Clinicians who place needles under ultrasound hold the probe in one hand and the needle in the other, and judge the needle's line by eye. A medical equipment maker wants a handheld needle guidance robot to sell to day clinics and training centres. It rides on the probe and aims the needle in the plane that cuts through the thickness of the probe's head at the middle of its width. The clinician pushes the needle by hand, keeps its feel, and reads its depth on a display.

The user must be able to free the robot and place it by hand, cut motor power with one press, and take the robot away from a needle that stays in the patient. The robot is not sterile. It works inside a drape of 0.05 mm film, which nothing may pierce, and is wiped between patients. Whatever touches the needle is sterile and used once.

The probe weighs 300 g; its head is 31 by 55 mm. A square spigot starts 138 mm above its face: 18 mm across, 14.4 mm high, tapered 5° a side. A groove round it has a 40° ceiling. Moulding scatter moves a tapered seat 0.57 mm up or down. The display supplies isolated power and a serial bus.

| Target | Value |
|---|---|
| Volume | 1,000 sets a year |
| Needle angle to probe axis | 30° to 60°, entering the skin 20 mm from the axis |
| Needle path under the skin | at least 60 mm |
| Re-aim from 30° to 60° | within 1 s |
| Needle line error, 60 mm deep | at most 2 mm |
| Depth reading | within 1 mm |
| Needle | 18 gauge, passes a 0.035 inch wire, Luer hub to ISO 80369-7; 50 g with syringe |
| Load at the needle's exit | 5 N along the needle, 8 N sideways |
| Knock along the needle's path | 20 N |
| Reach behind the needle's plane | at most 70 mm |
| Mass with probe | at most 700 g |
| Supply | 24 V, 22 W |

**Design reasoning**

## Where the guide must stand

The needle's exit needs some 30 mm of standoff, so that a foot about 20 mm wide clears both probe and skin. With 60 mm under the skin, the needle must run 90 mm past the guide. At 60° the guide then lies 46 mm from the probe's axis and 15 mm above the skin; at 30° it lies 35 mm out and 26 mm up.

The worst case for the drives is the 60° pose with a 5 N push. The 20 N knock loads the structure, and the 8 N side load tilts shoulder and elbow.

## Three hinges on the probe

| Layout | Result at the limits |
|---|---|
| One link, two hinges | From a pivot 133 mm up, the link needs at least 125 mm to reach the 60° line. At 126 mm it stands only 11 mm from the skin at 30°, and the foot comes within about 2 mm of both probe and skin |
| Two links, three hinges | Line and standoff are set separately |

I take three parallel hinges with links of 45 and 92 mm. From the middle pose, going from 30° to 60° moves the shoulder from +5° to -18°, the elbow from +1° to +28° and the wrist from -16° to +10°. All lie inside the ranges of -45 to +25°, -26 to +44° and -30 to +60°. Some pairs of shoulder and elbow angles would bring the foot against the probe; the controller forbids them.

The wrist's axis passes through the guide, so needle thrust has no lever on the wrist. The arm lies behind the probe and ends 62 mm behind the needle's plane.

## Torque in a flat arm

Mount, rail, needle and syringe weigh about 115 g, centred some 110 mm up the rail (estimate).

| Hinge | Needed at 60° | Rated | Peak |
|---|---|---|---|
| Shoulder | 5 N × 125 mm + 0.17 = 0.80 N m | 10 mN m × 100 × 0.65 - 0.03 = 0.62; reducer 0.6 | 1.1 |
| Elbow | 5 N × 91 mm + 0.18 = 0.64 N m | 5 mN m × 2 × 0.95 × 100 × 0.65 = 0.62; reducer 0.6 | 1.1 |
| Wrist | 1.13 N × 95 mm = 0.11 N m | 3.5 mN m × 64 × 0.73 × 2 × 0.95 = 0.31 | 0.5 |

A 12 mm motor with a 64:1 planetary head gives only 0.16 N m directly and is 46 mm long. It would fail at the shoulder on torque, and it would fill the depth. Shoulder and elbow therefore get flat 100:1 strain wave reducers, 17 mm across and 9.2 mm long. The shoulder's flat motor sits in line with its reducer. The elbow's motor stands 20 mm beside its hinge and drives by a 2:1 belt. The planetary motor suits the wrist: it lies along the forearm and turns the hinge through 2:1 bevel gears.

The 20 N knock gives 20 × 0.125 + 0.17 = 2.7 N m at the shoulder, which is the reducer's momentary limit. Two 2 mm dowels at 4.25 mm radius carry it at 318 N each, or 101 MPa in shear.

The shoulder runs on two 20 × 27 × 4 mm bearings. The side load puts 8 × 127 / 4 = 254 N on each. The wrist's two bearings stand 9.2 mm apart.

The hinges have no brakes. The motors hold by current and yield while the user pinches two buttons at the rail's top. With a needle in the patient, a press on the stop or a lost supply can thus let the rail sag and lever the needle. Holding the arm without power is therefore missed. Before release each motor needs a spring-closed brake that opens only to move or while the buttons are pinched. The brakes' torque, current and place have still to be worked out, and with them stronger reducers and, at the shoulder, wider bearings with the stop's lug moved out round them. The model has none of these: it has no brakes, 0.6 N m reducers and 20 × 27 × 4 mm shoulder bearings.

## Depth and release through a closed drape

A row of sensors beside the needle's path would need a board about 150 mm long inside the drape. Instead, the hand-pushed carriage turns a twisted screw of 40 mm lead. One magnet at its low end is read through the film, and 1 mm of depth is 9° of turn. Magnets on the pinch buttons' push rod and on a lever at the guide are read by the same board, so the mount is only 39 mm long, plus its toe.

The carriage travels 150 mm and takes the needle's tip from 52 mm above the guide's centre to 98 mm below it. The rail hangs on a toe, swings onto two pegs, and clicks over two pawls. A rubber bumper squeezed 0.5 mm takes up the film and moulding error.

The guide's 1.33 mm bore is split between a fixed insert and a door. With the door and the adapter's jaw open, the hub lifts out of its seat and the needle can leave at the front.

## Gripping a spigot that varies

The collar seats on the taper. A sprung wedge in its door runs under the 40° ceiling and pulls the collar down. Its travel of 0.8 mm back and 1 mm forward covers 0.67 and 0.84 mm of height.

## Materials and processes at 1,000 a year

| Pieces | Material | Process and what it asks |
|---|---|---|
| Upper arm, forearm, rail mount, motor plate | aluminium 6061-T6 | milled; round pocket corners, bearing seats reached from two sides |
| Shoulder frame, motor cap, cable ferrule | aluminium 6061-T6 | turned; the frame's flange and its stop lug are then milled |
| Rotor and wrist shafts | stainless steel 303 | turned, bored for cables |
| Collar, its door, depth screw | PBT-GF30 | moulded |
| Covers, shoulder shell, rail, carriage, foot, guide insert, needle adapter, levers, buttons | PC-ABS | moulded; mostly 1.2 to 1.3 mm walls, 0.6 to 1° draft |
| Probe wedge, latches, needle jaw, guide door | acetal | moulded |
| Follower, push wedge, release knob | PA6 | moulded |
| Lids, collar floor | aluminium 5052-H32 | laser cut |
| Pawls | nickel silver | laser cut, claw ground |
| Links, push rod, springs | stainless steel 304 | bent or wound wire |
| Cable relief | silicone | moulded |

Rail and carriage halves are welded ultrasonically, with room for the flash away from the sliding faces. Motors, reducers, bearings, gears, belt, magnets and needle are bought. The reducers are built to order.

## Wires inside the hinges

One 5 mm cable enters the collar. Leads and 2.5 mm ribbons pass through the hinges in tubes of 2.9 mm bore, where they only twist. Metal stops at all three hinges keep a hand from winding them up. The shoulder's is a lug on its frame that runs in a groove of the upper arm; without it, a hand could turn the arm on until the belt cover struck the collar. The stop button cuts the motor supply, and releasing it starts nothing until the display commands it.

## Building and opening it

1. Build the shoulder drive and thread its leads, then add shell and collar.
2. Fit the elbow drive in the upper arm and slide the arm onto the shoulder's bearings, with the frame's lug in its groove.
3. Build mount and forearm, join them at the wrist, and screw the forearm to the elbow.
4. Thread the forearm's leads through the elbow, plug in the controller, close the covers, and plug in and pin the robot's cable.
5. Build the disposable rail separately. Close the collar on the probe, drape both, click the rail on, dock the adapter and snap in the needle.

For service the arm slides off its bearings over a loop of slack cable. One screw frees the robot's cable.

## Check against the brief

| Target | Verdict |
|---|---|
| 30° to 60°, entry at 20 mm | met, at both ends |
| 60 mm under the skin | met: 98 - 30 = 68 mm |
| Re-aim in 1 s | met: 27° at 60°/s is 0.45 s, which leaves 0.55 s for the ramps |
| 2 mm line error | to be tested; an estimated reading error of 0.36° at the elbow alone moves the tip about 0.8 mm, and the same at all three hinges would add up to 2.4 mm at 30°, so the encoders must be calibrated in place |
| 1 mm depth reading | to be tested; the follower has play on the screw. The magnet's reading repeats every 40 mm, so turns must be counted from a known place, and how to recover a count lost with the supply has to be worked out |
| Needle | met for the wire: 0.97 mm bore for 0.89 mm; the Luer hub needs a special keyed collar, and its maker must still show that it meets ISO 80369-7 |
| 5 N along the needle | missed as a lasting load at 60°: shoulder and elbow exceed their ratings; short pushes stay within peak. The brakes will spare the motors, but the production reducers must be rated above 0.80 and 0.64 N m, and the shoulder's for a knock above 2.7 N m; that one will be wider than 17 mm, and so must be the bearings round it |
| 8 N sideways | to be tested; shoulder and elbow bearings have short spans, and their tilt has to be worked out, under 8 N × 127 mm = 1.0 N m at the shoulder and 8 N × 92 mm = 0.7 N m at the elbow |
| 20 N knock | to be tested once the stronger reducer is in; the drawn one has no margin at the shoulder, and the arm may yield |
| 70 mm behind the plane | to be checked: 62 mm as drawn, but brakes and new reducers must fit into the 8 mm left |
| 700 g | to be checked: an estimated 630 g as drawn; three brakes, wider reducers and their bearings may add 70 g at most |
| 24 V, 22 W | met: all motors at peak would take 0.93 A × 24 V = 22.3 W, which is 0.3 W too much, so the controller caps the total, brakes included, at 0.91 A, or 21.8 W |
| Spigot scatter | met: 0.67 and 0.84 mm for 0.57 mm |
| Unpierced drape | met in layout, as nothing passes through it; wear of the film at pegs and pawls is to be tested |
| One-press stop | met for the power, as the switch is rated 1 A and the motors take 0.88 A at most; missed for the arm, which stays put only with the brakes |
| Needle left in place | to be tested; the way out past the open jaw is little wider than the needle |
| Placing by hand | to be tested; the brakes, not in the model yet, will open only under power, and the 100:1 gears must turn back easily |
| Wiping | to be tested; shoulder and wrist have wipers and the elbow a sealed bearing, but the cover seams are not watertight, and some disinfectants crack PC-ABS, so the permitted wipes must be listed |
| Sterile, used once | not shown; all that touches the needle is on the disposable rail and adapter, but sterilising and packing have to be worked out, and gamma rays weaken the acetal jaw and door |
| Feel of the needle | not shown; the drag of carriage, screw and guide on the hand has to be worked out |
| 1,000 sets | not costed; refill rails would add to the moulded volume |

design.py (build123d, millimetres) builds the pieces and their assembly, and ends with product, the parts list, where each made piece names the folder of its shop programs. Its other words: bodies: what moves as one, the first standing still; joins: how the copies of a body hold; joints: a tree, each at 0 in the pose drawn; stops: copies that meet at the end of a range; loops: pins that close a linkage; couples: gears, screws, belts and cables; followers: pushed along until they touch; springs: their two ends; cables: drawn only; order: each copy with the way it comes from, and how far; show: about six seconds of the product at work; stands: false if it is held, hung or bolted down; mounted: what a wall, door or bench holds; digs: goes into the ground; limbs: a latch, tab or flap that bends as part of its piece; carries: the load of its use; yearly: how many are made in a year; spec: the ratings, loads, sizes and flows of such a product; drives: what moves each axis; tools: tool points with their payload; unit: two parts of one bought reducer or screw. Part 1 of 4:

FILE: design.py
"""Handheld needle guidance robot: a planar arm of three hinges on an ultrasound probe, with a disposable needle rail.

Each link has its own frame: X runs along the link, Y across it, and Z is the depth behind the needle's plane.
"""

from math import acos, atan, atan2, copysign, cos, hypot, pi, radians, sin, tan

from build123d import *


# Axes
SHOULDER_HEIGHT = 133
UPPER_LENGTH, FORE_LENGTH = 45, 92
UPPER_ANGLE, FORE_ANGLE, RAIL_ANGLE = 209, 133.5, 40  # from upright, toward +x
SHOULDER_RANGE, ELBOW_RANGE, WRIST_RANGE = (-45, 25), (-26, 44), (-30, 60)
SHOULDER_R, ELBOW_R, FORE_R = 17, 11, 9.7
JOINT_GAP = 0.5

# Depths behind the needle
BASE_FRONT, BASE_BACK = 19, 39
UPPER_FRONT, UPPER_BACK, COVER_BACK = BASE_BACK + JOINT_GAP, 56, 62
FORE_FRONT, FORE_PLATE, FORE_BACK = 46.5, UPPER_BACK + JOINT_GAP, 62
MOUNT_FRONT, MOUNT_SPLIT, MOUNT_BACK = 29.9, 38.5, FORE_FRONT - JOINT_GAP
RAIL_FRONT, RAIL_SPLIT, RAIL_BACK, HEAD_BACK = 18, 21.5, 29.5, 31

# Mouldings and fastenings
WALL, THIN_WALL, DRAFT, FINE_DRAFT = 1.3, 1.2, 1, 0.6
SCREW_D, SCREW_PITCH, SCREW_CLEAR, SCREW_PILOT = 1.6, 0.35, 1.8, 1.3
SCREW_HEAD, SCREW_SINK, INSERT_D, INSERT_LENGTH = 3, 3.6, 2.6, 4
PIN_D, PIN_TIGHT, PIN_RUN, PIN_CLOSE = 1.5, 1.48, 1.7, 1.6
SPRING_D, SPRING_FITTED, SPRING_PIP = 3, 4.3, 2
DOOR_SPRING_D, DOOR_SPRING_FITTED = 4, 5.3
LEAD_IN, BOND_PLAY, SLIDE_PLAY = 0.3, 0.03, 0.2
DIRECTOR, DIRECTOR_ANGLE, MELT_ROOM, FLASH_TRAP = 0.4, 60, 0.1, 0.3  # ultrasonic welds

# Probe: height, half thickness, half width, fullness of the section
PROBE_ROWS = [(-1, 12, 24.5, 3.2), (4, 13.2, 26.3, 3.2), (10, 14.6, 27.2, 3.2), (16, 15.3, 27.5, 3.2), (22, 15.3, 27, 3.2), (28, 14.9, 24.8, 3.1),
              (34, 14, 20, 2.9), (40, 13.4, 17.5, 2.7), (47, 13.2, 17.2, 2.6), (56, 13.7, 18, 2.6), (68, 14.4, 18.8, 2.6), (82, 14.6, 19, 2.6),
              (97, 14.4, 18.7, 2.6), (110, 13.7, 17.7, 2.6), (120, 12.9, 16.3, 2.6), (127, 12.3, 15.3, 2.6), (133, 11.2, 13.3, 2.7), (138, 9.6, 10.2, 3)]
PROBE_CHIN_R, PROBE_SEAM_ROW = 60, 16
SPIGOT_BASE, SPIGOT_TOP, SPIGOT_HALF, SPIGOT_R, SPIGOT_TAPER = PROBE_ROWS[-1][0], 152.4, 9, 5, 5  # it seats on its taper
GROOVE_HALF, GROOVE_Z, GROOVE_RAMP = 5, (143.9, 150), 40  # the door's sprung wedge runs under this ramp and draws the taper home

# Collar
COLLAR_BOTTOM, COLLAR_CEILING, COLLAR_TOP, LID_BOTTOM = 140.5, 153, 155, 151.5
COLLAR_HALF, COLLAR_FRONT, COLLAR_REAR, COLLAR_WALL = 17.5, -14, 25, 1.5
NECK_HALF, NECK_DROP, PROBE_HOLE = 13.7, 12.8, 20
FLOOR_T = 1.5
FLOOR_TOP, DOOR_MID = COLLAR_BOTTOM + FLOOR_T, 147.5
FLOOR_SCREWS = [(-13.5, -10), (11.5, -10), (-13.5, 21), (11.5, 21)]
DOOR_PIN, LATCH_PIN, LATCH_SPRING = (15, -6), (15, 14), (10.9, 7.5)
KICK_SPRING = (DOOR_PIN[0] - DOOR_SPRING_FITTED, 21.6, 150.3)  # throws the unlatched door open
LATCH_PRESSED, CATCH_FACE, CATCH_TOP, CATCH_DEPTH = 14.5, 11.3, 13.9, 0.6  # the door pulls in line with the latch's pin
DOOR_JAW, DOOR_SKIN, FRAME_PILOT_END = 9.8, 16.3, 30.4
CLAMP_TIP, CLAMP_SEAT, CLAMP_Y, CLAMP_HALF, CLAMP_Z, CLAMP_LEG = 6.3, 9.2, -0.3, 2.9, (144.7, 150.7), 0.9  # the probe's wedge
CLAMP_PIN, CLAMP_TRAVEL = (11.6, CLAMP_Y - CLAMP_HALF), (-0.8, 1)  # it follows a taper that seats 0.57 high or low
RELIEF_Y, RELIEF_R, RELIEF_HOLE, CABLE_D, CABLE_TOP = 23.5, 6, 9.2, 5, 177.5
FERRULE_D, FERRULE_Z, ANCHOR, ANCHOR_LENGTH = 9, (149.6, 153.2), (-12.7, 22.5, 151.4), 10  # with one screw out, the cable and its plug lift out through the top
BUTTON_AT, BUTTON_D, BUTTON_TRAVEL = (5.4, 33.2), 9.4, 0.6
BEAM_X, INLET_Z, INLET_T = 7.8, 145.4, 1
INLET_SCREWS, INLET_SOCKET, INLET_PITCH = [(-5, 14.5), (-5, 32.5)], (0, RELIEF_Y), 1.2

# Shoulder drive
FLANGE_Z, FRAME_FRONT, FRAME_R = 36, 27.4, 11
FRAME_SEAT_Y, FRAME_PEG_D = 10.1, 2
FRAME_SCREWS_TOP = [(up, s * FRAME_SEAT_Y) for up in (17.3, 11.1) for s in (1, -1)]
FRAME_PEGS, FRAME_SCREWS_LOW = [(14.2, s * FRAME_SEAT_Y) for s in (1, -1)], [(-7.6, 11.2), (-7.6, -11.2)]
STATOR_D, STATOR_Z, ROTOR_D, ROTOR_BORE = 20, 29.5, 12, 8
CAP_FRONT, CAP_LEAD_HOLE, CAP_LEAD_D = 26.5, (0, 7.6), 2.5
BIG_BEARING = (20, 27, 4)  # bore, outside, width: 6704
SMALL_BEARING = (5, 8, 2.5)  # MF85, with a flange 9.2 x 0.6
BEARING_FLANGE = (9.2, 0.6)
SEAL_SEAT_D, BIG_BEARING_Z = 22.5, 42.2
WAVE_WASHER, WAVE_GAP = (26.8, 24.2, 0.8), 0.6  # it preloads the bearings, and leaves the arm's axial place to the reducer alone
BIG_SEAT_D, SMALL_SEAT_D = BIG_BEARING[1] + 0.01, SMALL_BEARING[1] - 0.01  # the arm slides off its bearings for service
BULKHEAD_T, HOLLOW_D, CABLE_TUBE, SMALL_TUBE, CABLE_WAY_D = 1.5, 3.4, (3.2, 2.9), (2.45, 2.2), 3.6
REDUCER_D, REDUCER_CASE, REDUCER_LENGTH, REDUCER_OUT_D, REDUCER_STUB, REDUCER_IN_D = 17, 8.2, 9.2, 12, 4.3, 5
REDUCER_RATIO, REDUCER_PITCH_D, REDUCER_THREAD = 100, 12.7, 3.1
DOWEL_D, DOWEL_LENGTH, DOWEL_DEPTH = 2, 5, 3  # two in each output flange take the torque
SHOULDER_REDUCER_Z, ELBOW_REDUCER_Z = 42.5, 43.6
WEB_FRONT = SHOULDER_REDUCER_Z + REDUCER_LENGTH
WEB_BACK = WEB_FRONT + BULKHEAD_T

# Upper arm and elbow drive
COVER_END_X, COVER_END_R = 19, 15.8
COVER_RELIEF, COVER_END_WALL = 0.4, 1  # the cover's end stands back from the folded forearm
COVER_SCREWS = [(-6.7, 11.6), (-6.7, -11.6), (19, 10.9), (19, -10.9)]
BELT_PITCH, BELT_CENTRES, BELT_Z, BELT_WIDTH, BELT_T = 1.5, 20, ELBOW_REDUCER_Z - 4, 2, 0.55  # S1.5M, 48 teeth
BELT_TAKE_UP = 0.3  # the motor slides so far each way in its slots
MOTOR_TEETH, INPUT_TEETH = 14, 28
ELBOW_MOTOR_X, ELBOW_MOTOR_D, ELBOW_MOTOR_LENGTH, MOTOR_PILOT = UPPER_LENGTH - BELT_CENTRES, 16, 10, 6
BELT_COVER_T, BELT_COVER_FRONT, BELT_COVER_SCREWS, ARM_CABLE_HOLE = 1, BELT_Z - 1.5, [(20.6, 9.2), (37, -8.2)], (26.5, 9.6)
ELBOW_BEARING, ELBOW_BEARING_Z = (12, 18, 4), 52  # 6701; its bore also centres the forearm's hub on the reducer's flange
CONTROLLER_T, CONTROLLER_HOLE = 1, 7

# Encoders. Each sensor stands outside its ring magnet, where the field round the ring is a quarter or more of that across it.
# A ring is bonded with its marked poles square to the sensor at the middle of the joint's range.
ENCODER_SIZE, ENCODER_T, ENCODER_SENSOR_X = (7, 12), 0.8, 1.5
SHOULDER_SENSOR_R, ELBOW_SENSOR_R, WRIST_SENSOR_R = 13.3, 12, 9.5
SHOULDER_ENCODER_X, ELBOW_ENCODER_X, WRIST_ENCODER_X = (x - ENCODER_SENSOR_X for x in (SHOULDER_SENSOR_R, ELBOW_SENSOR_R, FORE_LENGTH - WRIST_SENSOR_R))
RIBBON_MID_Y, RIBBON_SIDE_Y, RIBBON_SOCKET_X, RIBBON_T = -0.8, 3.5, 0.9, 0.3

# Forearm and wrist drive
BULGE_START, BULGE_END, BULGE_R = 19, 76, 5.5
HUB_D, HUB_FRONT, ELBOW_FLOOR = ELBOW_BEARING[0] - 0.01, ELBOW_REDUCER_Z + REDUCER_LENGTH, 58.5
CHANNEL_HALF, CHANNEL_FLOOR, PINION_FLOOR = 6.6, 60.2, 57.2
LID_R, LID_LENGTH, LID_T, BULGE_SCREW = 8.5, 25.5, 0.8, (28.4, 0)
WRIST_AXIS_Z, WRIST_MOTOR_D, WRIST_MOTOR_LENGTH, GEARHEAD_LENGTH, GEARHEAD_RATIO = 53.9, 12, 26, 19.7, 64
PLATE_X, PLATE_T, PLATE_HALF, PLATE_FRONT = FORE_LENGTH - 15.5, 4, 6.5, 49
PLATE_SEAT_Z, TENON_HEIGHT, TENON_R, TENON_PLAY = 58, 1, 1.6, 0.015  # the plate's tenon is screwed down in a close pocket
BEVEL_MODULE, PINION_TEETH, WHEEL_TEETH, BEVEL_FACE, BEVEL_BACKLASH = 0.5, 15, 30, 1.6, 0.03  # a lapped pair
SHIM = (7.5, 6.05, 0.2)  # one each side of the wheel, chosen from 0.1 to 0.3 to set the backlash
WRIST_BEARING, WRIST_BEARING_Z, WRIST_SHOULDER_D = (6, 10, 3), (44.1, 53.3), 9.2  # two MR106, back to back on a span of 9.2
NOSE_D, RECESS_D, RECESS_Z = 11.4, 13.2, WRIST_BEARING_Z[0] - 0.2  # the front bearing stands in a nose that reaches into the rail mount
WRIST_BOSS_Z, WHEEL_HUB_Z, WHEEL_BACK, WHEEL_ROOM_R = 56.1, WRIST_BEARING_Z[1] + WRIST_BEARING[2] + SHIM[2], 58.6, 7.9
WRIST_SEAT_D, WRIST_BORE, WRIST_FLAT, WRIST_CLIP_Z, WRIST_SHAFT_END = 7, 3.3, 2.6, 59, 60.3
WRIST_MAGNET, PINION_BUSH_X = (14, 11.2, 0.9), 1.3
ELBOW_ENCODER_Z, WRIST_ENCODER_Z, SCREW_ROOM_D, SENSOR_FLOOR = 58.9, 59.2, 13, FORE_PLATE + 0.5  # the elbow's sensor reads through this skin

# End stops keep a hand from winding up the ribbons, and the forearm off the arm's cover. A lug of the rail mount runs in a groove of the forearm,
# and two pins of the upper arm run into two more. A lug of the shoulder frame runs in a groove of the upper arm
STOP_MARGIN, STOP_PLAY, STOP_CLEAR = 1, 0.15, 0.2  # degrees of groove beyond the controller's range; room beside and over lug and pin
ELBOW_STOP_R, ELBOW_STOP_ANGLE, GROOVE_MOUTH_ANGLE = 12.5, 140, 65
STOP_PIN_D, STOP_PIN_LENGTH, STOP_PIN_TOP = 2.5, 6, UPPER_BACK + 1.8
WRIST_STOP_R, LUG_ANGLES, LUG_WIDTH, LUG_TOP = 7.85, (8, 24), 1.7, MOUNT_BACK + 2
SHOULDER_STOP_R, SHOULDER_LUG_ANGLES, SHOULDER_LUG_WIDTH, SHOULDER_LUG_TOP = 15.35, (-8, 8), 1.5, BASE_BACK + 2

# Rail mount and its latch. The rail hangs on the toe and swings onto two pegs, and its catch arms click over the pawls.
# A rubber bumper between toe and pawls keeps it pressed against both, whatever the drape and the mouldings add.
MOUNT_HALF, MOUNT_TOP, MOUNT_FLOOR = 8, 31, 43.3
DRAPE = 0.05  # its film lies between mount and rail; nothing passes through it
HOOD_SCREWS, HOOD_BOLT = [(27.5, 4.6), (27.5, -4.6)], (-5.6, 0)
REST_PAD, REST_PLAY, RAIL_PEGS, PEG_D, PEG_CONE, PEG_PLAY = (25, 30), 0.1, [(8.5, 1.5), (27.5, 1.5)], 3, 5, 0.03
BUMPER, BUMPER_AT, BUMPER_SQUEEZE = (6, 2.5), (16, 0), 0.5
TOE_END, TOE_BACK, TOE_HALF, HOOK_SLIDE, HOOK_SWING = MOUNT_TOP + 2.2, MOUNT_FRONT + 2, 4.5, 2.3, 8
PAWL_PIVOT, PAWL_EYE, PAWL_Z, PAWL_T = (9.7, 4.7), (9.7, 1.3), 41.7, 1.5
PAWL_TIP, PAWL_WEDGE_Y, PAWL_WEDGE = 9.05, 7.9, 10  # the catch arms ride onto this wedge
PIVOT_D, PIVOT_LENGTH, LINK_WIRE, LINK_Z = 2, 1.7, 1, 44.2
PAWL_BORE, LINK_EYE = PIVOT_D + 0.03, LINK_WIRE + 0.05
SLIDER_EYE_X, PAST_CENTRE, LATCH_TRAVEL = 13.5, 0.35, 2.9  # the slider runs across the mount
LINK_LENGTH = hypot(SLIDER_EYE_X - PAWL_EYE[0], PAST_CENTRE)
SLIDER_SCREW, SLIDER_ENDS, SLIDER_KEEL = (16.6, 2), (-0.7, 6.85), (20.1, -2.7, 3.6)  # push, screw and spring lie on one line
SLIDER_SPRING_FITTED = MOUNT_HALF - WALL + SLIDER_ENDS[0]
SENSOR_Z, SENSOR_T, SENSOR_SOCKET_X = 33.2, 0.8, 12

# Rail
RAIL_START, HEAD_START, RAIL_END = 5, 229, 244
RAIL_HALF, SPINE_HALF, TROUGH_HALF = 7.5, 6, 4.7
SLOT_START, SLOT_END, SLOT_WIDTH, SLOT_R = 27, 223, 3, 0.6
SCREW_Z, SCREW_LEAD, SCREW_OVAL, JOURNAL_D = 23.5, 40, (2.5, 1.5), 2.45  # two lobes, so a crest each 20
SCREW_MAGNET, SCREW_MAGNET_X, END_PLAY = (5, 2.5, 3), 8, 0.05
LOW_SADDLE, TOP_SADDLE = (11.05, 12.55), (223, 225.5)  # the low one locates the screw, between its magnet and its lobes
ROD_D, ROD_Y, ROD_Z, ROD_BEND, ROD_MAGNET, PINCH_TRAVEL = 1, -3.2, 27.6, 1.2, (2.5, 1.05, 3), 1.5
ROD_ENDS, ROD_KEEPERS = (21.3, 228.8), (28, 45, 205, 220)  # the magnet is bonded flush with the low end
PINCH_SENSOR_X = ROD_ENDS[0] + (ROD_MAGNET[2] - PINCH_TRAVEL) / 2  # over the magnet at half a pinch
PINCH_X, PINCH_Z, PINCH_HALF, PINCH_FACE, WEDGE_Z = 236, 25.65, (4.7, 3.9), 10.3, (23.2, 26.2)
PARK_MAGNET_X, CARRIAGE_MAGNET_X = 227.2, 171.3

# Carriage
CARRIAGE_START, LEDGE_END, SLEEVE_END, CARRIAGE_END, CARRIAGE_PLAY = 119.5, 130.5, 164, 173.5, 0.1
CARRIAGE_HALF, CARRIAGE_FRONT, LEDGE_FRONT, CARRIAGE_SPLIT = 9.6, 15.8, 9.5, RAIL_SPLIT + CARRIAGE_PLAY
CARRIAGE_FLOOR, SKIRT_Z = RAIL_FRONT - CARRIAGE_PLAY, CARRIAGE_SPLIT - 1.3
TRAVEL_DOWN, TRAVEL_UP, FOLLOWER_X, FOLLOWER_T = 95, 55, 144.7, 1.5
BRAKE_PIN, BRAKE_PAD_X, BRAKE_SPRINGS, BRIDGE_BACK, BRAKE_OFF = (157, 33), 153.3, [(161.2, 3.6), (161.2, -3.6)], 31, 12
PADDLE_Z, PADDLE_T = BRIDGE_BACK + SPRING_FITTED, 1.4
KEEL_HALF, DETENT_Y, DETENT_BARB, DETENT_CREST, DETENT_HOLD = 0.9, (1.1, 2.2), (170.4, 171.8), (0.35, 31.3), 45  # two fingers keep the brake off
PADDLE_ENDS, BRAKE_TAIL, BRAKE_TAIL_HALF = (151, 175), 145, 3  # a finger on the tail puts the brake on again
DOCK_X, DOCK_MAGNET, DOCK_MAGNET_X, DOCK_MAGNET_Y, DOCK_KEY = 125.5, (5, 2), 124.3, 5.6, (2.5, 2, 6)  # the key takes the needle's thrust, and the magnets its moment

# Needle, adapter and guide: X across the rail, Y the depth, Z along the needle
NEEDLE_D, NEEDLE_TIP, HUB_LENGTH, GUIDE_D = 1.27, -3, 18.5, 1.33  # 18 gauge
NEEDLE_BORE, NEEDLE_BEVEL, HUB_FLAT = 0.97, 18, 1.1  # a flat on the hub's collar turns the bevel to the tip lever and the point away from it
HUB_COLLAR_D, HUB_COLLAR_Z, HUB_NECK_D = 3.6, (128.2, 129.2), 2  # caught between the adapter's seat and the jaw's lip
ADAPTER_BOTTOM, JAW_PIN, JAW_SPRING_Y, JAW_Z = 120.5, (-6.3, 0.5), 5.2, (121.9, 129)
FOOT_BOTTOM, FOOT_HALF, NOSE_HALF, WING_INSIDE, WING_END, GUIDE_TOP = -3.5, 9.8, 8, 8.15, 45, 1.5
CATCH_SLOT, CATCH_SLIT, KNOB_WINDOW, KNOB_ENDS = (2.55, 5.2), (8.5, 9.5), (28.8, 38.5), (10, 19.2)
KNOB_ROOT, KNOB_LEAF, KNOB_TAIL, KNOB_SWING = 19, (7.85, 8.45), (14.1, 43), 10  # it hinges on a leaf; its tail pushes the slider's end
GUIDE_PIN, GUIDE_CATCH_ROOT, GUIDE_CATCH_HOLD = (-5.9, -2.4), (3.9, -4.7), 15
TIP_PIVOT, TIP_SPRING, TIP_MAGNET, TIP_RAMP = (3, 10.2), (-2.4, 13.7, 2), (27.7, 1.05), 14


def ring_of(radius, count, first=0, centre=(0, 0)):
    return [(centre[0] + radius * cos(radians(first + 360 * k / count)), centre[1] + radius * sin(radians(first + 360 * k / count))) for k in range(count)]


def moved(points, dx):
    return [(x + dx, y) for x, y in points]


OUTPUT_R, GEARHEAD_SCREW_R = 4.25, 4.75
CASE_SCREWS, OUTPUT_SCREWS, OUTPUT_DOWELS = ring_of(6.5, 3), ring_of(OUTPUT_R, 4, 45), ring_of(OUTPUT_R, 2, 90)
ELBOW_MOTOR_SCREWS, GEARHEAD_SCREWS = ring_of(5.25, 3), ring_of(GEARHEAD_SCREW_R, 2)
STOP_PINS = [centre for s in (1, -1) for centre in ring_of(ELBOW_STOP_R, 1, s * ELBOW_STOP_ANGLE, (UPPER_LENGTH, 0))]


def link_frame(origin, angle):
    return Plane(origin, (sin(radians(angle)), 0, cos(radians(angle))), (0, 1, 0)).location


def point(frame, x=0, y=0, z=0):
    return list((frame * Pos(x, y, z)).position)


def way(frame, x=0, y=0, z=0):
    return list((frame * Pos(x, y, z)).position - frame.position)


BASE = Location()
SHOULDER = link_frame((0, 0, SHOULDER_HEIGHT), 0)
UPPER = link_frame(point(SHOULDER), UPPER_ANGLE)
FORE = link_frame(point(UPPER, UPPER_LENGTH), FORE_ANGLE)
RAIL = link_frame(point(FORE, FORE_LENGTH), RAIL_ANGLE)
NEEDLE = Pos(*point(RAIL)) * Rot(0, RAIL_ANGLE, 0)
ALONG_X, ALONG_Y = Plane.YZ, Plane.ZX  # sketches in (y, z) and in (z, x)


# Sketches

def outline(*corners):
    """A polygon; a corner is (x, y) or (x, y, radius)."""
    with BuildSketch() as s:
        Polygon(*[c[:2] for c in corners], align=None)
        for x, y, radius in (c for c in corners if len(c) > 2 and c[2]):
            fillet(s.vertices().sort_by_distance((x, y, 0))[0], radius)
    return s.sketch


def rect(x0, x1, y0, y1, r=0):
    return outline((x0, y0, r), (x1, y0, r), (x1, y1, r), (x0, y1, r))


def mirrored(*corners):
    """An outline that is symmetric about X, from the corners of one side."""
    return outline(*corners, *[(c[0], -c[1], *c[2:]) for c in reversed(corners)])


def discs(d, *centres):
    with BuildSketch() as s:
        with Locations(*(centres or [(0, 0)])):
            Circle(d / 2)
    return s.sketch


def teardrop(a, ra, b, rb):
    """Two circles and their common tangents."""
    a, b = Vector(*a), Vector(*b)
    heading, spread = atan2((b - a).Y, (b - a).X), acos((ra - rb) / (b - a).length)
    on = lambda centre, r, turn: centre + Vector(cos(heading + turn), sin(heading + turn)) * r
    with BuildSketch() as s:
        with BuildLine():
            ThreePointArc(on(a, ra, spread), on(a, ra, pi), on(a, ra, -spread))
            Line(on(a, ra, -spread), on(b, rb, -spread))
            ThreePointArc(on(b, rb, -spread), on(b, rb, 0), on(b, rb, spread))
            Line(on(b, rb, spread), on(a, ra, spread))
        make_face()
    return s.sketch


def slot(a, b, width):
    return teardrop(a, width / 2, b, width / 2)


def arc_slot(radius, angles, width, centre=(0, 0)):
    with BuildSketch() as s:
        with BuildLine(mode=Mode.PRIVATE) as path:
            CenterArc(centre, radius, min(angles), max(angles) - min(angles))
        SlotArc(path.edge(), width)
    return s.sketch


def softened(sketch, radius):
    """The sketch with each sharp corner rounded."""
    with BuildSketch() as s:
        add(sketch)
        ways = lambda v: [e.tangent_at(t) for e in s.edges() for t in (0, 1) if (e.position_at(t) - Vector(v)).length < 1e-5]
        fillet([v for v in s.vertices() if abs(ways(v)[0].dot(ways(v)[1])) < 0.999], radius)
    return s.sketch


def milled(sketch, radius):
    """A pocket with the round corners that a cutter leaves."""
    with BuildSketch() as s:
        add(sketch)
        offset(amount=-radius)
        offset(amount=radius)
    return s.sketch


# Features, added to the part that is being built

def pad(sketch, start, end, draft=0, on=Plane.XY, mode=Mode.ADD):
    """Extrudes the sketch from start to end; with draft it narrows toward end."""
    for face in sketch.faces():
        solid = Solid.extrude(face, (0, 0, abs(end - start)))
        if draft:
            solid = solid.draft(solid.faces().filter_by(Axis.Z, reverse=True), Plane.XY, draft)
        add(on.offset(start) * (solid if end > start else solid.mirror(Plane.XY)), mode=mode)


def cut(sketch, start, end, draft=0, on=Plane.XY):
    pad(sketch, start, end, draft, on, Mode.SUBTRACT)


def trim(sketch, start, end, on):
    pad(sketch, start, end, 0, on, Mode.INTERSECT)


def pad_both(sketch, low, parting, high, draft=FINE_DRAFT):
    pad(sketch, parting, high, draft)
    pad(sketch, parting, low, draft)


def turned(*profile, at=Location(), mode=Mode.ADD):
    """Revolves a profile of (radius, z) about Z."""
    revolve((at * (Plane.XZ * outline(*profile))).faces(), Axis(at), mode=mode)


def bore(d, mouth, floor, at=(0, 0), lead_in=LEAD_IN):
    into = copysign(lead_in, floor - mouth)
    turned((0, mouth), (d / 2 + lead_in, mouth), (d / 2, mouth + into), (d / 2, floor), (0, floor), at=Pos(*at), mode=Mode.SUBTRACT)


def countersunk(centres, mouth, end, sink=SCREW_SINK):
    for centre in centres:
        bore(SCREW_CLEAR, mouth, end, centre, (sink - SCREW_CLEAR) / 2)


def weld_tongues(start, end, inner, outer, root, tip):
    """A tongue on each side, with an energy director along its tip."""
    mid, half = (inner + outer) / 2, DIRECTOR * tan(radians(DIRECTOR_ANGLE / 2))
    for s in (1, -1):
        pad(rect(start, end, s * inner, s * outer), root, tip)
        pad(outline((s * mid - half, tip), (s * mid, tip - DIRECTOR), (s * mid + half, tip)), start + 0.3, end - 0.3, on=ALONG_X)


def weld_seats(start, end, inner, outer, root, tip, play=0.05):
    """The tongues' seats, with room for the melt; they are open to the inside."""
    for s in (1, -1):
        cut(rect(start - play, end + play, s * (inner - 0.5), s * (outer + play)), root, tip - MELT_ROOM)


def rim(part, z, axis=Axis.Z):
    """The outer edges of the part's largest flat face at that height."""
    return part.faces().filter_by_position(axis, z - 1e-4, z + 1e-4).sort_by(SortBy.AREA)[-1].outer_wire().edges()


def tube(outside, inside, length, start=0, edge=0):
    with BuildPart() as p:
        pad(discs(outside) - discs(inside), start, start + length)
        if edge:
            chamfer(p.edges().filter_by(GeomType.CIRCLE), edge)
    return p.part


# Probe and collar

def probe_section(z, a, b, fullness):
    curve = lambda v: copysign(abs(v) ** (2 / fullness), v)
    turns = [atan2(copysign(abs(y) ** (fullness / 2), y), copysign(abs(x) ** (fullness / 2), x)) for x, y in ring_of(1, 24)]
    return Face(Wire([Edge.make_spline([Vector(a * curve(cos(t)), b * curve(sin(t)), z) for t in turns], periodic=True, parameters=list(range(25)))]))


def spigot(play=0):
    half = SPIGOT_HALF + play
    return rect(-half, half, -half, half, SPIGOT_R + play)


def spigot_taper(z):
    return (z - SPIGOT_BASE) * tan(radians(SPIGOT_TAPER))


def groove_ceiling(half):
    return GROOVE_Z[1] + (half - SPIGOT_HALF + spigot_taper(GROOVE_Z[1])) * tan(radians(GROOVE_RAMP))


def make_probe():
    floor, rim_z, (seam, a, b, fullness) = GROOVE_HALF - SPIGOT_HALF, groove_ceiling(SPIGOT_HALF), PROBE_ROWS[PROBE_SEAM_ROW]
    with BuildPart() as groove:
        pad(spigot() - spigot(floor), GROOVE_Z[0], rim_z)
        loft([Pos(0, 0, groove_ceiling(GROOVE_HALF)) * spigot(floor), Pos(0, 0, rim_z) * spigot()], mode=Mode.SUBTRACT)
    with BuildPart() as p:
        loft([probe_section(*row) for row in PROBE_ROWS])
        trim(discs(2 * PROBE_CHIN_R, (0, PROBE_CHIN_R)) + rect(-40, 40, 30, 150), -20, 20, ALONG_X)
        with BuildSketch(Plane.YZ):  # orientation marker
            with Locations((20, 34)):
                Ellipse(6.5, 6)
        extrude(amount=2, both=True)
        cut(rect(-20, 20, -20, 20) - probe_section(0, a - 0.35, b - 0.4, fullness), seam, seam + 0.3)  # seam of the end cap
        pad(spigot(), SPIGOT_BASE, SPIGOT_TOP, SPIGOT_TAPER)  # square, so the collar also fits a quarter turn on
        add(groove.part, mode=Mode.SUBTRACT)
        bore(7.5, SPIGOT_TOP, SPIGOT_TOP - 9, lead_in=0.5)  # socket of the probe's own lead
    return p.part


def door_opening(reach=20):
    return rect(DOOR_PIN[0] - 0.3, reach, DOOR_PIN[1] - 2.7, COLLAR_REAR + 0.4)


FLANGE_SEAT_HALF, BEAM_FOOT = 12.6, COLLAR_BOTTOM + 0.7


def on_flange(centres):
    """Places on the shoulder frame's flange, as (z, x) of the collar."""
    return [(SHOULDER_HEIGHT + up, x) for up, x in centres]


def kick_pocket():
    """It tapers to grip the spring's last coil."""
    floor, y, z = KICK_SPRING
    with BuildPart() as p:
        pad(discs(DOOR_SPRING_D + 0.4, (y, z)), DOOR_PIN[0], floor, 2.6, ALONG_X)
    return p.part


def anchor_hole():
    """For the screw that pins the cable's ferrule: a deep counterbore, a clearance and a pilot."""
    sink, clear, pilot, mouth, end = SCREW_SINK / 2, SCREW_CLEAR / 2, SCREW_PILOT / 2, -COLLAR_HALF - ANCHOR[0], ANCHOR_LENGTH - 1
    with BuildPart() as p:
        turned((0, mouth), (sink - 0.1, mouth), (sink - 0.2, 0.2), (clear, sink - clear), (clear - 0.05, 4), (pilot, 4), (pilot, end), (0, end), at=Plane(ANCHOR, z_dir=(1, 0, 0)).location)
    return p.part


def cable_well():
    with BuildPart() as p:
        pad(discs(RELIEF_HOLE + 0.1, (0, RELIEF_Y)), FERRULE_Z[0] - 0.1, COLLAR_TOP, FINE_DRAFT)
    return p.part


def make_collar():
    inner, inner_front, inner_rear = COLLAR_HALF - COLLAR_WALL, COLLAR_FRONT + COLLAR_WALL, COLLAR_REAR - COLLAR_WALL
    socket_wall = SPIGOT_HALF + 1.7
    with BuildPart() as p:
        side = [(COLLAR_HALF, COLLAR_FRONT, 2.5), (COLLAR_HALF, COLLAR_REAR + 1, 8), (NECK_HALF + 0.2, BASE_BACK, 0.8)]
        pad(outline(*side, *[(-x, y, r) for x, y, r in reversed(side)]), COLLAR_BOTTOM, COLLAR_TOP, FINE_DRAFT)
        fillet(rim(p, COLLAR_TOP), 0.5)
        cut(rect(-20, 20, COLLAR_REAR, 45), COLLAR_BOTTOM, LID_BOTTOM, FINE_DRAFT)
        cut(rect(-inner, inner, inner_front, inner_rear, 1), COLLAR_BOTTOM, COLLAR_CEILING, FINE_DRAFT)
        cut(door_opening(), COLLAR_BOTTOM, COLLAR_CEILING, FINE_DRAFT)
        # Socket, beams to the shoulder frame, catch and screw posts
        pad(spigot(socket_wall - SPIGOT_HALF), COLLAR_CEILING, FLOOR_TOP, FINE_DRAFT)
        for s in (1, -1):
            pad(rect(s * (BEAM_X - 0.1), s * (BEAM_X + 1.9), 6, FLANGE_Z - 1), COLLAR_CEILING, FLOOR_TOP, FINE_DRAFT)
            pad(rect(s * (BEAM_X - 0.1), s * 12.35, FLANGE_Z - 7, FLANGE_Z + 0.5), COLLAR_CEILING, BEAM_FOOT, FINE_DRAFT)
        cut(rect(-FLANGE_SEAT_HALF, FLANGE_SEAT_HALF, FLANGE_Z, 45), COLLAR_BOTTOM, COLLAR_CEILING)
        pad(outline((BEAM_X, 10.2), (CATCH_FACE + 1.6, 10.2), (CATCH_FACE + 1.6, CATCH_TOP), (CATCH_FACE, CATCH_TOP), (CATCH_FACE, 11.9), (BEAM_X, 11.9)), COLLAR_CEILING, FLOOR_TOP, FINE_DRAFT)
        for x, y in FLOOR_SCREWS:
            pad(rect(x - 3.2, x + 1.8, *sorted((y + copysign(3.2, y), y - copysign(1.8, y)))), COLLAR_CEILING, FLOOR_TOP, FINE_DRAFT)
        pad(rect(BEAM_X, 13.3, KICK_SPRING[1] - 2.9, inner_rear + 0.5), COLLAR_CEILING, FLOOR_TOP, FINE_DRAFT)
        cut(rect(-BEAM_X - 0.1, BEAM_X + 0.1, inner_rear - 3, FLANGE_Z + 0.2), COLLAR_BOTTOM, COLLAR_CEILING, FINE_DRAFT)
        cut(spigot(-spigot_taper(COLLAR_BOTTOM)), COLLAR_BOTTOM, COLLAR_CEILING, SPIGOT_TAPER)
        cut(outline((5, -5.2), (12, -5.2), (12, 8.5), (BEAM_X + 1.9, 8.5), (BEAM_X + 1.9, 6.7), (7.5, 5.4), (5, 5.4)), COLLAR_BOTTOM, COLLAR_CEILING, FINE_DRAFT)
        pad(discs(3.5, *INLET_SCREWS), COLLAR_CEILING, INLET_Z + INLET_T, FINE_DRAFT)
        cut(discs(SCREW_PILOT, *FLOOR_SCREWS), FLOOR_TOP, FLOOR_TOP + 5.3)
        add(kick_pocket(), mode=Mode.SUBTRACT)
        cut(discs(SCREW_PILOT, *INLET_SCREWS), INLET_Z + INLET_T, COLLAR_CEILING - 1)
        cut(discs(INSERT_D, *on_flange(FRAME_SCREWS_TOP)), FLANGE_Z + 1, FRAME_PILOT_END, on=ALONG_Y)
        pad(discs(FRAME_PEG_D - 0.02, *on_flange(FRAME_PEGS)), FLANGE_Z, FLANGE_Z + 2.2, on=ALONG_Y)
        chamfer(p.edges().filter_by_position(Axis.Y, FLANGE_Z + 2.19, FLANGE_Z + 2.21).filter_by(GeomType.CIRCLE), LEAD_IN)
        cut(discs(PIN_RUN, DOOR_PIN), COLLAR_CEILING, COLLAR_CEILING + 1.1)
        # Sleeve of the cable's ferrule and the rib for its screw
        pad(discs(RELIEF_HOLE + 2 * WALL, (0, RELIEF_Y)) + rect(ANCHOR[0], 0, ANCHOR[1] - 1.8, ANCHOR[1] + 1.8), COLLAR_CEILING, FERRULE_Z[0], FINE_DRAFT)
        add([cable_well(), anchor_hole()], mode=Mode.SUBTRACT)
        # Openings in the top
        cut(discs(PROBE_HOLE) + discs(3.4, BUTTON_AT), COLLAR_TOP, COLLAR_CEILING)
        cut(discs(BUTTON_D + 0.4, BUTTON_AT), COLLAR_TOP, COLLAR_TOP - BUTTON_TRAVEL)
    return p.part


def floor_blank():
    inner = COLLAR_HALF - COLLAR_WALL - 0.2
    front, rear, step = COLLAR_FRONT + COLLAR_WALL + 0.2, COLLAR_REAR - COLLAR_WALL - 0.2, DOOR_PIN[1] - 2.5
    return outline((-inner, front, 1), (inner, front, 1), (inner, step, 0.2), (COLLAR_HALF - 0.1, step, 0.5), (COLLAR_HALF - 0.1, rear, 0.5), (5, rear, 1),
                   (5, 17, 2), (-5, 17, 2), (-5, rear, 1), (-inner, rear, 1)) - spigot(0.4)


def make_collar_floor():
    with BuildPart() as p:
        pad(floor_blank(), COLLAR_BOTTOM, FLOOR_TOP)
        countersunk(FLOOR_SCREWS, COLLAR_BOTTOM, FLOOR_TOP)
        cut(discs(PIN_RUN, DOOR_PIN), COLLAR_BOTTOM, FLOOR_TOP)
    return p.part


def door_field(y0, y1, half, r=0):
    return rect(y0, y1, DOOR_MID - half, DOOR_MID + half, r)


def latch_window():
    return door_field(3.7, 17.2, 4.1, 0.5)


LATCH_TAB, DOOR_HALF = (LATCH_SPRING[0] + DOOR_SPRING_FITTED, 4.6), 5.3


CLAMP_MID, CLAMP_PIP = sum(CLAMP_Z) / 2, DOOR_SPRING_D - 1.4


def make_collar_door():
    hinge_x, hinge_y = DOOR_PIN
    low, high, knuckle, guide = DOOR_MID - DOOR_HALF, DOOR_MID + DOOR_HALF, COLLAR_HALF - hinge_x, CLAMP_HALF + SLIDE_PLAY - 0.03
    tab, turn = Vector(LATCH_TAB) - Vector(LATCH_PIN), radians(LATCH_PRESSED)
    with BuildPart() as p:
        pad(door_field(hinge_y, COLLAR_REAR - 0.1, DOOR_HALF), hinge_x, COLLAR_HALF, on=ALONG_X)
        turned((0, low), (knuckle, low, 1.3), (knuckle, high, 1.3), (0, high), at=Pos(*DOOR_PIN))
        pad(door_field(hinge_y, 18.5, DOOR_HALF), hinge_x, 13.3, on=ALONG_X)
        # The jaw rests on the collar's floor and guides the probe's wedge; the seats of both springs
        pad(rect(-4.7, 4.6, FLOOR_TOP, high), hinge_x, DOOR_JAW, FINE_DRAFT, ALONG_X)
        pad(door_field(3, LATCH_SPRING[1] + 1.8, 2.4), LATCH_SPRING[0], LATCH_SPRING[0] - 1, on=ALONG_X)
        cut(rect(CLAMP_Y - guide, CLAMP_Y + guide, CLAMP_Z[0] - 0.07, CLAMP_Z[1] + SLIDE_PLAY + 0.07), DOOR_JAW, DOOR_SKIN, FINE_DRAFT, ALONG_X)
        pad(discs(CLAMP_PIP, (CLAMP_Y, CLAMP_MID)), DOOR_SKIN, DOOR_SKIN - 1.5, on=ALONG_X)
        cut(latch_window(), COLLAR_HALF, LATCH_SPRING[0], FINE_DRAFT, ALONG_X)
        pad(discs(DOOR_SPRING_D - 1.2, (LATCH_SPRING[1], DOOR_MID)), LATCH_SPRING[0], LATCH_SPRING[0] + 1.5, on=ALONG_X)
        pad(door_field(3.2, 5.3, 2.4), LATCH_SPRING[0], LATCH_PIN[0] + tab.X * cos(turn) + tab.Y * sin(turn), FINE_DRAFT, ALONG_X)  # stops the latch
        cut(discs(PIN_TIGHT, DOOR_PIN, LATCH_PIN, CLAMP_PIN), FLOOR_TOP, high)
    return p.part


def make_collar_latch():
    plate, end = LATCH_TAB
    face, barb, tip, arm = plate + 1.5, CATCH_FACE - 0.05, CATCH_TOP - CATCH_DEPTH, CATCH_TOP + 0.15
    with BuildPart() as p:
        pad_both(outline((plate, end), (face, end, 0.5), (face, 17.1), (plate, 17.1), (13.6, 15.7, 1), (10, 15.7, 0.6), (10, tip + 1), (barb - 0.35, tip), (barb, tip),
                         (barb, arm), (13.35, arm), (13.35, 12.35, 1.5), (plate, 12.35)), DOOR_MID - 3.9, DOOR_MID, DOOR_MID + 3.9)
        cut(discs(PIN_RUN, LATCH_PIN), DOOR_MID - 4, DOOR_MID + 4)
    return p.part


def make_probe_wedge():
    """Its spring lies between its legs, and a pin in their notches ends its travel."""
    (low, high), (back, forward), (pin_x, pin_y), nose = CLAMP_Z, CLAMP_TRAVEL, CLAMP_PIN, groove_ceiling(CLAMP_TIP)
    end, crest = DOOR_SKIN + back - 0.1, CLAMP_TIP + (high - nose) / tan(radians(GROOVE_RAMP))
    side = outline((low, CLAMP_TIP, 0.5), (nose, CLAMP_TIP, 0.3), (high, crest), (high, end), (high - CLAMP_LEG, end), (high - CLAMP_LEG, CLAMP_SEAT),
                   (low + CLAMP_LEG, CLAMP_SEAT), (low + CLAMP_LEG, end), (low, end))
    with BuildPart() as p:
        pad(side, CLAMP_Y - CLAMP_HALF, CLAMP_Y + CLAMP_HALF, on=ALONG_Y)
        pad(discs(CLAMP_PIP, (CLAMP_Y, CLAMP_MID)), CLAMP_SEAT, CLAMP_SEAT + 1.5, on=ALONG_X)
        cut(rect(pin_x - PIN_D / 2 + back, pin_x + PIN_D / 2 + forward, pin_y - 1, pin_y + PIN_D / 2 + 0.1), low, high)
    return p.part


def make_strain_relief():  # it is bonded to cable and ferrule, and comes out with them; its neck is a plug in the collar
    grip, neck, drop = CABLE_D / 2, RELIEF_HOLE / 2 + 0.1, FERRULE_Z[1] - COLLAR_TOP
    with BuildPart() as p:
        with BuildSketch(Plane.XZ):
            with BuildLine():
                Polyline((RELIEF_R, 0.3), (RELIEF_R, 0), (neck, 0), (neck, drop + LEAD_IN), (neck - LEAD_IN, drop), (grip, drop), (grip, 11), (grip + 0.5, 11))
                Spline((grip + 0.5, 11), (3.4, 6.2), (4.3, 3), (RELIEF_R, 0.3))
            make_face()
        revolve(axis=Axis.Z)
    return p.part


FERRULE_HOLE = (ANCHOR[1] - RELIEF_Y, ANCHOR[2])
FERRULE_OUTSIDE = [(FERRULE_D / 2 - LEAD_IN, FERRULE_Z[0]), (FERRULE_D / 2, FERRULE_Z[0] + LEAD_IN), (FERRULE_D / 2, FERRULE_Z[1])]


def make_cable_stop():  # a ferrule that is bonded on the cable's jacket; the screw in its wall takes pull, push and twist
    with BuildPart() as p:
        turned(*FERRULE_OUTSIDE, (CABLE_D / 2, FERRULE_Z[1]), (CABLE_D / 2, FERRULE_Z[0]))
        cut(discs(SCREW_CLEAR, FERRULE_HOLE), 0, -FERRULE_D, on=ALONG_X)
    return p.part


def make_stop_button():
    with BuildPart() as p:
        pad(discs(BUTTON_D), 0, 1.1)
        fillet(rim(p, 1.1), 0.4)
        pad(discs(3.2), 0, -3)
        cut(discs(1.33), -3, -1)  # it is pushed home on the switch's plunger, and pulls off again
    return p.part


def make_inlet_board():
    with BuildPart() as p:
        pad(rect(-BEAM_X + 0.2, BEAM_X - 0.2, 11.2, FLANGE_Z - 0.2, 1) - discs(SCREW_CLEAR + 0.1, *INLET_SCREWS), 0, INLET_T)
    return p.part


def make_stop_switch():
    with BuildPart() as p:
        pad(rect(-2.2, 2.2, -2.2, 2.2), 0, 4.6)
        cut(discs(1.5), 4.6, 3.8)
        cut(discs(2.6), 3.8, 3.8 - 1 - BUTTON_TRAVEL)
    return p.part


def make_stop_plunger():
    with BuildPart() as p:
        turned((0, 2.8), (1.25, 2.8), (1.25, 3.8), (0.7, 3.8), (0.7, 7.6), (0, 7.6))
    return p.part


# Shoulder

def drum_section(inset, top):
    r, half = SHOULDER_R - inset, NECK_HALF - inset
    return (discs(2 * r) & rect(-NECK_DROP + inset, 11, -20, 20)) + rect(0, top, -half, half)


def drum_body(inset, top):
    """The drum, with its front corners swept in to the neck."""
    wide, narrow, front = SHOULDER_R + 0.6 - inset, 10.5 - inset / 2, BASE_FRONT + inset
    with BuildPart() as p:
        pad(softened(drum_section(inset, top), 0.5), BASE_BACK, BASE_FRONT - 1, FINE_DRAFT)
        trim(outline((-wide, 45), (-wide, 28.8 + inset / 2), (-narrow, front, 5 - inset), (narrow, front, 5 - inset), (wide, 28.8 + inset / 2), (wide, 45)), -30, 30, ALONG_X)
    return p.part


NECK_TOP = LID_BOTTOM - SHOULDER_HEIGHT - 0.1


def collar_step():
    cut(rect(COLLAR_BOTTOM - SHOULDER_HEIGHT - 0.15, 30, -25, 25), BASE_FRONT - 1, COLLAR_REAR + 0.3, FINE_DRAFT)


def make_shoulder_shell():
    with BuildPart() as room:
        add(drum_body(THIN_WALL, 25))
        for x, y in FRAME_SCREWS_LOW:  # screw bosses
            cut(slot((x, y), (1.4 * x, 1.4 * y), 3.9), BASE_FRONT, FLANGE_Z, FINE_DRAFT)
    with BuildPart() as p:
        add(drum_body(0, NECK_TOP))
        add(room.part, mode=Mode.SUBTRACT)
        collar_step()
        cut(discs(SCREW_PILOT, *FRAME_SCREWS_LOW), FLANGE_Z, FLANGE_Z - 6)
    return p.part


FRAME_END = BIG_BEARING_Z + 2 * BIG_BEARING[2] + 1
FRAME_BULKHEAD = SHOULDER_REDUCER_Z - BULKHEAD_T
REDUCER_SEAT_D = REDUCER_D + 0.02


def frame_flange():
    return softened(drum_section(WALL + 0.05, COLLAR_CEILING - SHOULDER_HEIGHT - 0.4), 2)


def frame_outside(flange_r):
    nose = BIG_BEARING[0] / 2 + 0.005  # m5
    return [(FRAME_R, FRAME_FRONT), (FRAME_R, FLANGE_Z), (flange_r, FLANGE_Z), (flange_r, BASE_BACK), (SEAL_SEAT_D / 2, BASE_BACK), (SEAL_SEAT_D / 2, BIG_BEARING_Z - LEAD_IN),
            (SEAL_SEAT_D / 2 - LEAD_IN, BIG_BEARING_Z), (nose, BIG_BEARING_Z), (nose, FRAME_END - LEAD_IN), (nose - LEAD_IN, FRAME_END)]


FRAME_INSIDE = [(REDUCER_SEAT_D / 2 + LEAD_IN, FRAME_END), (REDUCER_SEAT_D / 2, FRAME_END - LEAD_IN), (REDUCER_SEAT_D / 2, SHOULDER_REDUCER_Z), (4, SHOULDER_REDUCER_Z),
                (4, FRAME_BULKHEAD), (9, FRAME_BULKHEAD), (9, FLANGE_Z), (STATOR_D / 2, FLANGE_Z), (STATOR_D / 2, FRAME_FRONT + LEAD_IN), (STATOR_D / 2 + LEAD_IN, FRAME_FRONT)]


def make_shoulder_frame():
    with BuildPart() as p:
        turned(*frame_outside(SEAL_SEAT_D / 2 + 0.5), *FRAME_INSIDE)
        cut(discs(40) - discs(2 * FRAME_R), FLANGE_Z, BASE_BACK)
        pad(frame_flange() - discs(2 * FRAME_R), FLANGE_Z, BASE_BACK)
        pad(arc_slot(SHOULDER_STOP_R, SHOULDER_LUG_ANGLES, SHOULDER_LUG_WIDTH), BASE_BACK, SHOULDER_LUG_TOP)
        countersunk(FRAME_SCREWS_TOP + FRAME_SCREWS_LOW, BASE_BACK, FLANGE_Z)
        cut(discs(FRAME_PEG_D, *FRAME_PEGS), FLANGE_Z, BASE_BACK)
        countersunk(CASE_SCREWS, FRAME_BULKHEAD, SHOULDER_REDUCER_Z)
    return p.part


CAP_BACK = CAP_FRONT + SMALL_BEARING[2] - BEARING_FLANGE[1]
CAP_OUTSIDE = [(FRAME_R - LEAD_IN, CAP_FRONT), (FRAME_R, CAP_FRONT + LEAD_IN), (FRAME_R, FRAME_FRONT), (STATOR_D / 2 - 0.015, FRAME_FRONT),
               (STATOR_D / 2 - 0.015, CAP_BACK - LEAD_IN), (STATOR_D / 2 - 0.015 - LEAD_IN, CAP_BACK)]
CAP_INSIDE = [(SMALL_SEAT_D / 2 + 0.2, CAP_BACK), (SMALL_SEAT_D / 2, CAP_BACK - 0.2), (SMALL_SEAT_D / 2, CAP_FRONT)]


def make_motor_cap():
    with BuildPart() as p:
        turned(*CAP_OUTSIDE, *CAP_INSIDE)
        cut(discs(CAP_LEAD_D, CAP_LEAD_HOLE), CAP_FRONT, CAP_BACK)
    return p.part


ROTOR_SHAFT_END, ROTOR_SOCKET = FRAME_BULKHEAD - 0.3, SHOULDER_REDUCER_Z - REDUCER_STUB
ROTOR_JOURNAL = SMALL_BEARING[0] - 0.01  # g5: this end floats

ROTOR_OUTSIDE = [(ROTOR_JOURNAL / 2 - LEAD_IN, CAP_FRONT), (ROTOR_JOURNAL / 2, CAP_FRONT + LEAD_IN), (ROTOR_JOURNAL / 2, CAP_FRONT + SMALL_BEARING[2]),
                 (2.9, CAP_FRONT + SMALL_BEARING[2]), (2.9, STATOR_Z), (ROTOR_BORE / 2 - 0.315, STATOR_Z), (ROTOR_BORE / 2 - 0.015, STATOR_Z + LEAD_IN),
                 (ROTOR_BORE / 2 - 0.015, FLANGE_Z), (4.5, FLANGE_Z), (4.5, ROTOR_SHAFT_END)]
ROTOR_INSIDE = [(REDUCER_IN_D / 2 + LEAD_IN, ROTOR_SHAFT_END), (REDUCER_IN_D / 2, ROTOR_SHAFT_END - LEAD_IN), (REDUCER_IN_D / 2, ROTOR_SOCKET),
                (HOLLOW_D / 2, ROTOR_SOCKET), (HOLLOW_D / 2, CAP_FRONT)]


def make_rotor_shaft():
    with BuildPart() as p:
        turned(*ROTOR_OUTSIDE, *ROTOR_INSIDE)
    return p.part


def make_stator():  # nine slots
    with BuildPart() as p:
        add(tube(STATOR_D - 0.03, ROTOR_D + 0.5, FLANGE_Z - STATOR_Z, edge=0.2))
        cut(discs(1.6, *ring_of(7.7, 9, 10)), 0, FLANGE_Z - STATOR_Z)
    return p.part


MESH_Z, RACE_Z, RACE_R = (3.4, 5.7), (6.2, 7.7), 7.2  # the teeth lie between the two rings of screws; teeth and bearings are plain rings


def make_reducer_case():  # with the circular spline
    inlet, outlet, spline = REDUCER_IN_D / 2 + 0.03, REDUCER_OUT_D / 2 + 0.03, REDUCER_PITCH_D / 2 + 0.03
    with BuildPart() as p:
        turned((inlet, 0), (REDUCER_D / 2 - LEAD_IN, 0), (REDUCER_D / 2, LEAD_IN), (REDUCER_D / 2, REDUCER_CASE), (outlet, REDUCER_CASE), (outlet, RACE_Z[1] + 0.03),
               (RACE_R + 0.03, RACE_Z[1] + 0.03), (RACE_R + 0.03, RACE_Z[0] - 0.03), (spline, RACE_Z[0] - 0.03), (spline, MESH_Z[0] - 0.05), (inlet, MESH_Z[0] - 0.05))
        cut(discs(SCREW_D, *CASE_SCREWS), 0, REDUCER_THREAD)
    return p.part


def make_wave_generator():
    stub, cam = (REDUCER_IN_D - BOND_PLAY) / 2, REDUCER_PITCH_D / 2 - 0.45
    with BuildPart() as p:
        turned((HOLLOW_D / 2, -REDUCER_STUB), (stub - 0.2, -REDUCER_STUB), (stub, 0.2 - REDUCER_STUB), (stub, MESH_Z[0]), (cam, MESH_Z[0]), (cam, MESH_Z[1]), (HOLLOW_D / 2, MESH_Z[1]))
    return p.part


def make_flexspline():  # with the output flange
    pitch, flange, hole, floor = REDUCER_PITCH_D / 2, REDUCER_OUT_D / 2 - 0.005, CABLE_TUBE[0] / 2 + 0.02, MESH_Z[1] + 0.05
    with BuildPart() as p:
        turned((pitch - 0.4, MESH_Z[0]), (pitch, MESH_Z[0]), (pitch, RACE_Z[0]), (RACE_R, RACE_Z[0]), (RACE_R, RACE_Z[1]), (flange, RACE_Z[1]), (flange, REDUCER_LENGTH),
               (hole, REDUCER_LENGTH), (hole, floor), (pitch - 0.4, floor))
        cut(discs(SCREW_D, *OUTPUT_SCREWS), REDUCER_LENGTH, REDUCER_LENGTH - REDUCER_THREAD)
        cut(discs(DOWEL_D - 0.01, *OUTPUT_DOWELS), REDUCER_LENGTH, REDUCER_LENGTH - DOWEL_DEPTH)
    return p.part


def bearing_rings(bore_d, outside, width, flange=None):
    """Inner and outer ring; the balls are drawn with the inner ring."""
    pitch, land = (bore_d + outside) / 4, (outside - bore_d) / 4 * 0.62
    race = [(pitch + 0.3, width * 0.3), (pitch + 0.3, width * 0.7)]
    with BuildPart() as inner:
        turned((bore_d / 2, 0, 0.2), (bore_d / 2 + land, 0), (bore_d / 2 + land, width * 0.3), *race, (bore_d / 2 + land, width * 0.7), (bore_d / 2 + land, width), (bore_d / 2, width, 0.2))
    with BuildPart() as outer:
        pad(discs(outside) - discs(2 * pitch + 0.1), 0, width)
        cut(discs(2 * pitch + 0.64), width * 0.3 - 0.02, width * 0.7 + 0.02)
        if flange:
            pad(discs(flange[0]) - discs(outside), width - flange[1], width)
    return inner.part, outer.part


# Upper arm

def arm_outline(inset=0):
    return teardrop((0, 0), SHOULDER_R - inset, (UPPER_LENGTH, 0), ELBOW_R - inset)


def cover_outline(inset=0, end_inset=None):
    end_r = COVER_END_R - (end_inset or inset)
    return softened(arm_outline(inset) & (rect(-30, COVER_END_X, -30, 30) + discs(2 * end_r, (COVER_END_X, 0))), 6 - inset)


def belt_bay(inset):
    return softened(arm_outline(inset) & rect(SHOULDER_R - 0.6 + inset, 70, -30, 30), 4.4 - inset)


def screw_lugs(width):
    """Lugs that run from each cover screw out into the wall."""
    outward = lambda x, y: (1.5 * x, 1.5 * y) if x < 0 else (x, 1.5 * y)
    return [slot((x, y), outward(x, y), width) for x, y in COVER_SCREWS]


def encoder_window(x):
    """For the sensor and its capacitor, under the board at that place."""
    return rect(x + ENCODER_SENSOR_X - 2, x + ENCODER_SENSOR_X + 2, -4, 4, 1.6)


ELBOW_BULKHEAD = ELBOW_REDUCER_Z - BULKHEAD_T
ELBOW_MAGNET, ELBOW_SEAT_D = (20.4, ELBOW_BEARING[1] + 0.1, 1), ELBOW_BEARING[1] - 0.01
MAGNET_SEAT_D = ELBOW_MAGNET[0] + 0.06
BEARING_END = BIG_BEARING_Z + 2 * BIG_BEARING[2]
COVER_TAP_DEPTH, SHOULDER_WINDOW_FLOOR = 3.6, WEB_FRONT - 0.4
BAY_LEDGE, BAY_WALL, WEB_ROOM_D, INPUT_HOLE_D, ARM_CABLE_D = 1.2, 2.2, 24.6, 8, 3.3
BELT_TAP_END = BELT_COVER_FRONT + 6.6
STOP_PIN_Z, STOP_PIN_SEAT_D = STOP_PIN_TOP - STOP_PIN_LENGTH, STOP_PIN_D - 0.02
STOP_PILOT_END, STOP_PILOT_D = STOP_PIN_Z - 0.6, STOP_PIN_D - 0.2


def belt_room(inset=BAY_WALL):
    """The bay less the lugs of its cover's screws."""
    (x0, y0), (x1, y1) = BELT_COVER_SCREWS
    return milled(belt_bay(inset) - rect(x0 - 8, x0 + 1.9, y0 - 1.9, y0 + 8, 1.8) - slot((x1, y1), (x1, y1 - 6), 3.8), 2.1)


def take_up(centre):
    """The ends of a slot in which the elbow motor slides to tension the belt."""
    x, y = centre
    return (ELBOW_MOTOR_X + x - BELT_TAKE_UP, y), (ELBOW_MOTOR_X + x + BELT_TAKE_UP, y)


def board_room():
    return milled(cover_outline(1.6) - screw_lugs(4), 1.6)


def motor_well():
    return milled(cover_outline(1.6) & (discs(ELBOW_MOTOR_D + 0.8, (ELBOW_MOTOR_X, 0)) + slot((ELBOW_MOTOR_X + 1, 0), ARM_CABLE_HOLE, 5)), 1.6)


def shoulder_groove():
    """The shoulder frame's lug runs in it."""
    ends = [lug - UPPER_ANGLE - turn + s * STOP_MARGIN for lug, turn, s in zip(SHOULDER_LUG_ANGLES, reversed(SHOULDER_RANGE), (-1, 1))]
    return arc_slot(SHOULDER_STOP_R, ends, SHOULDER_LUG_WIDTH + 2 * STOP_PLAY)
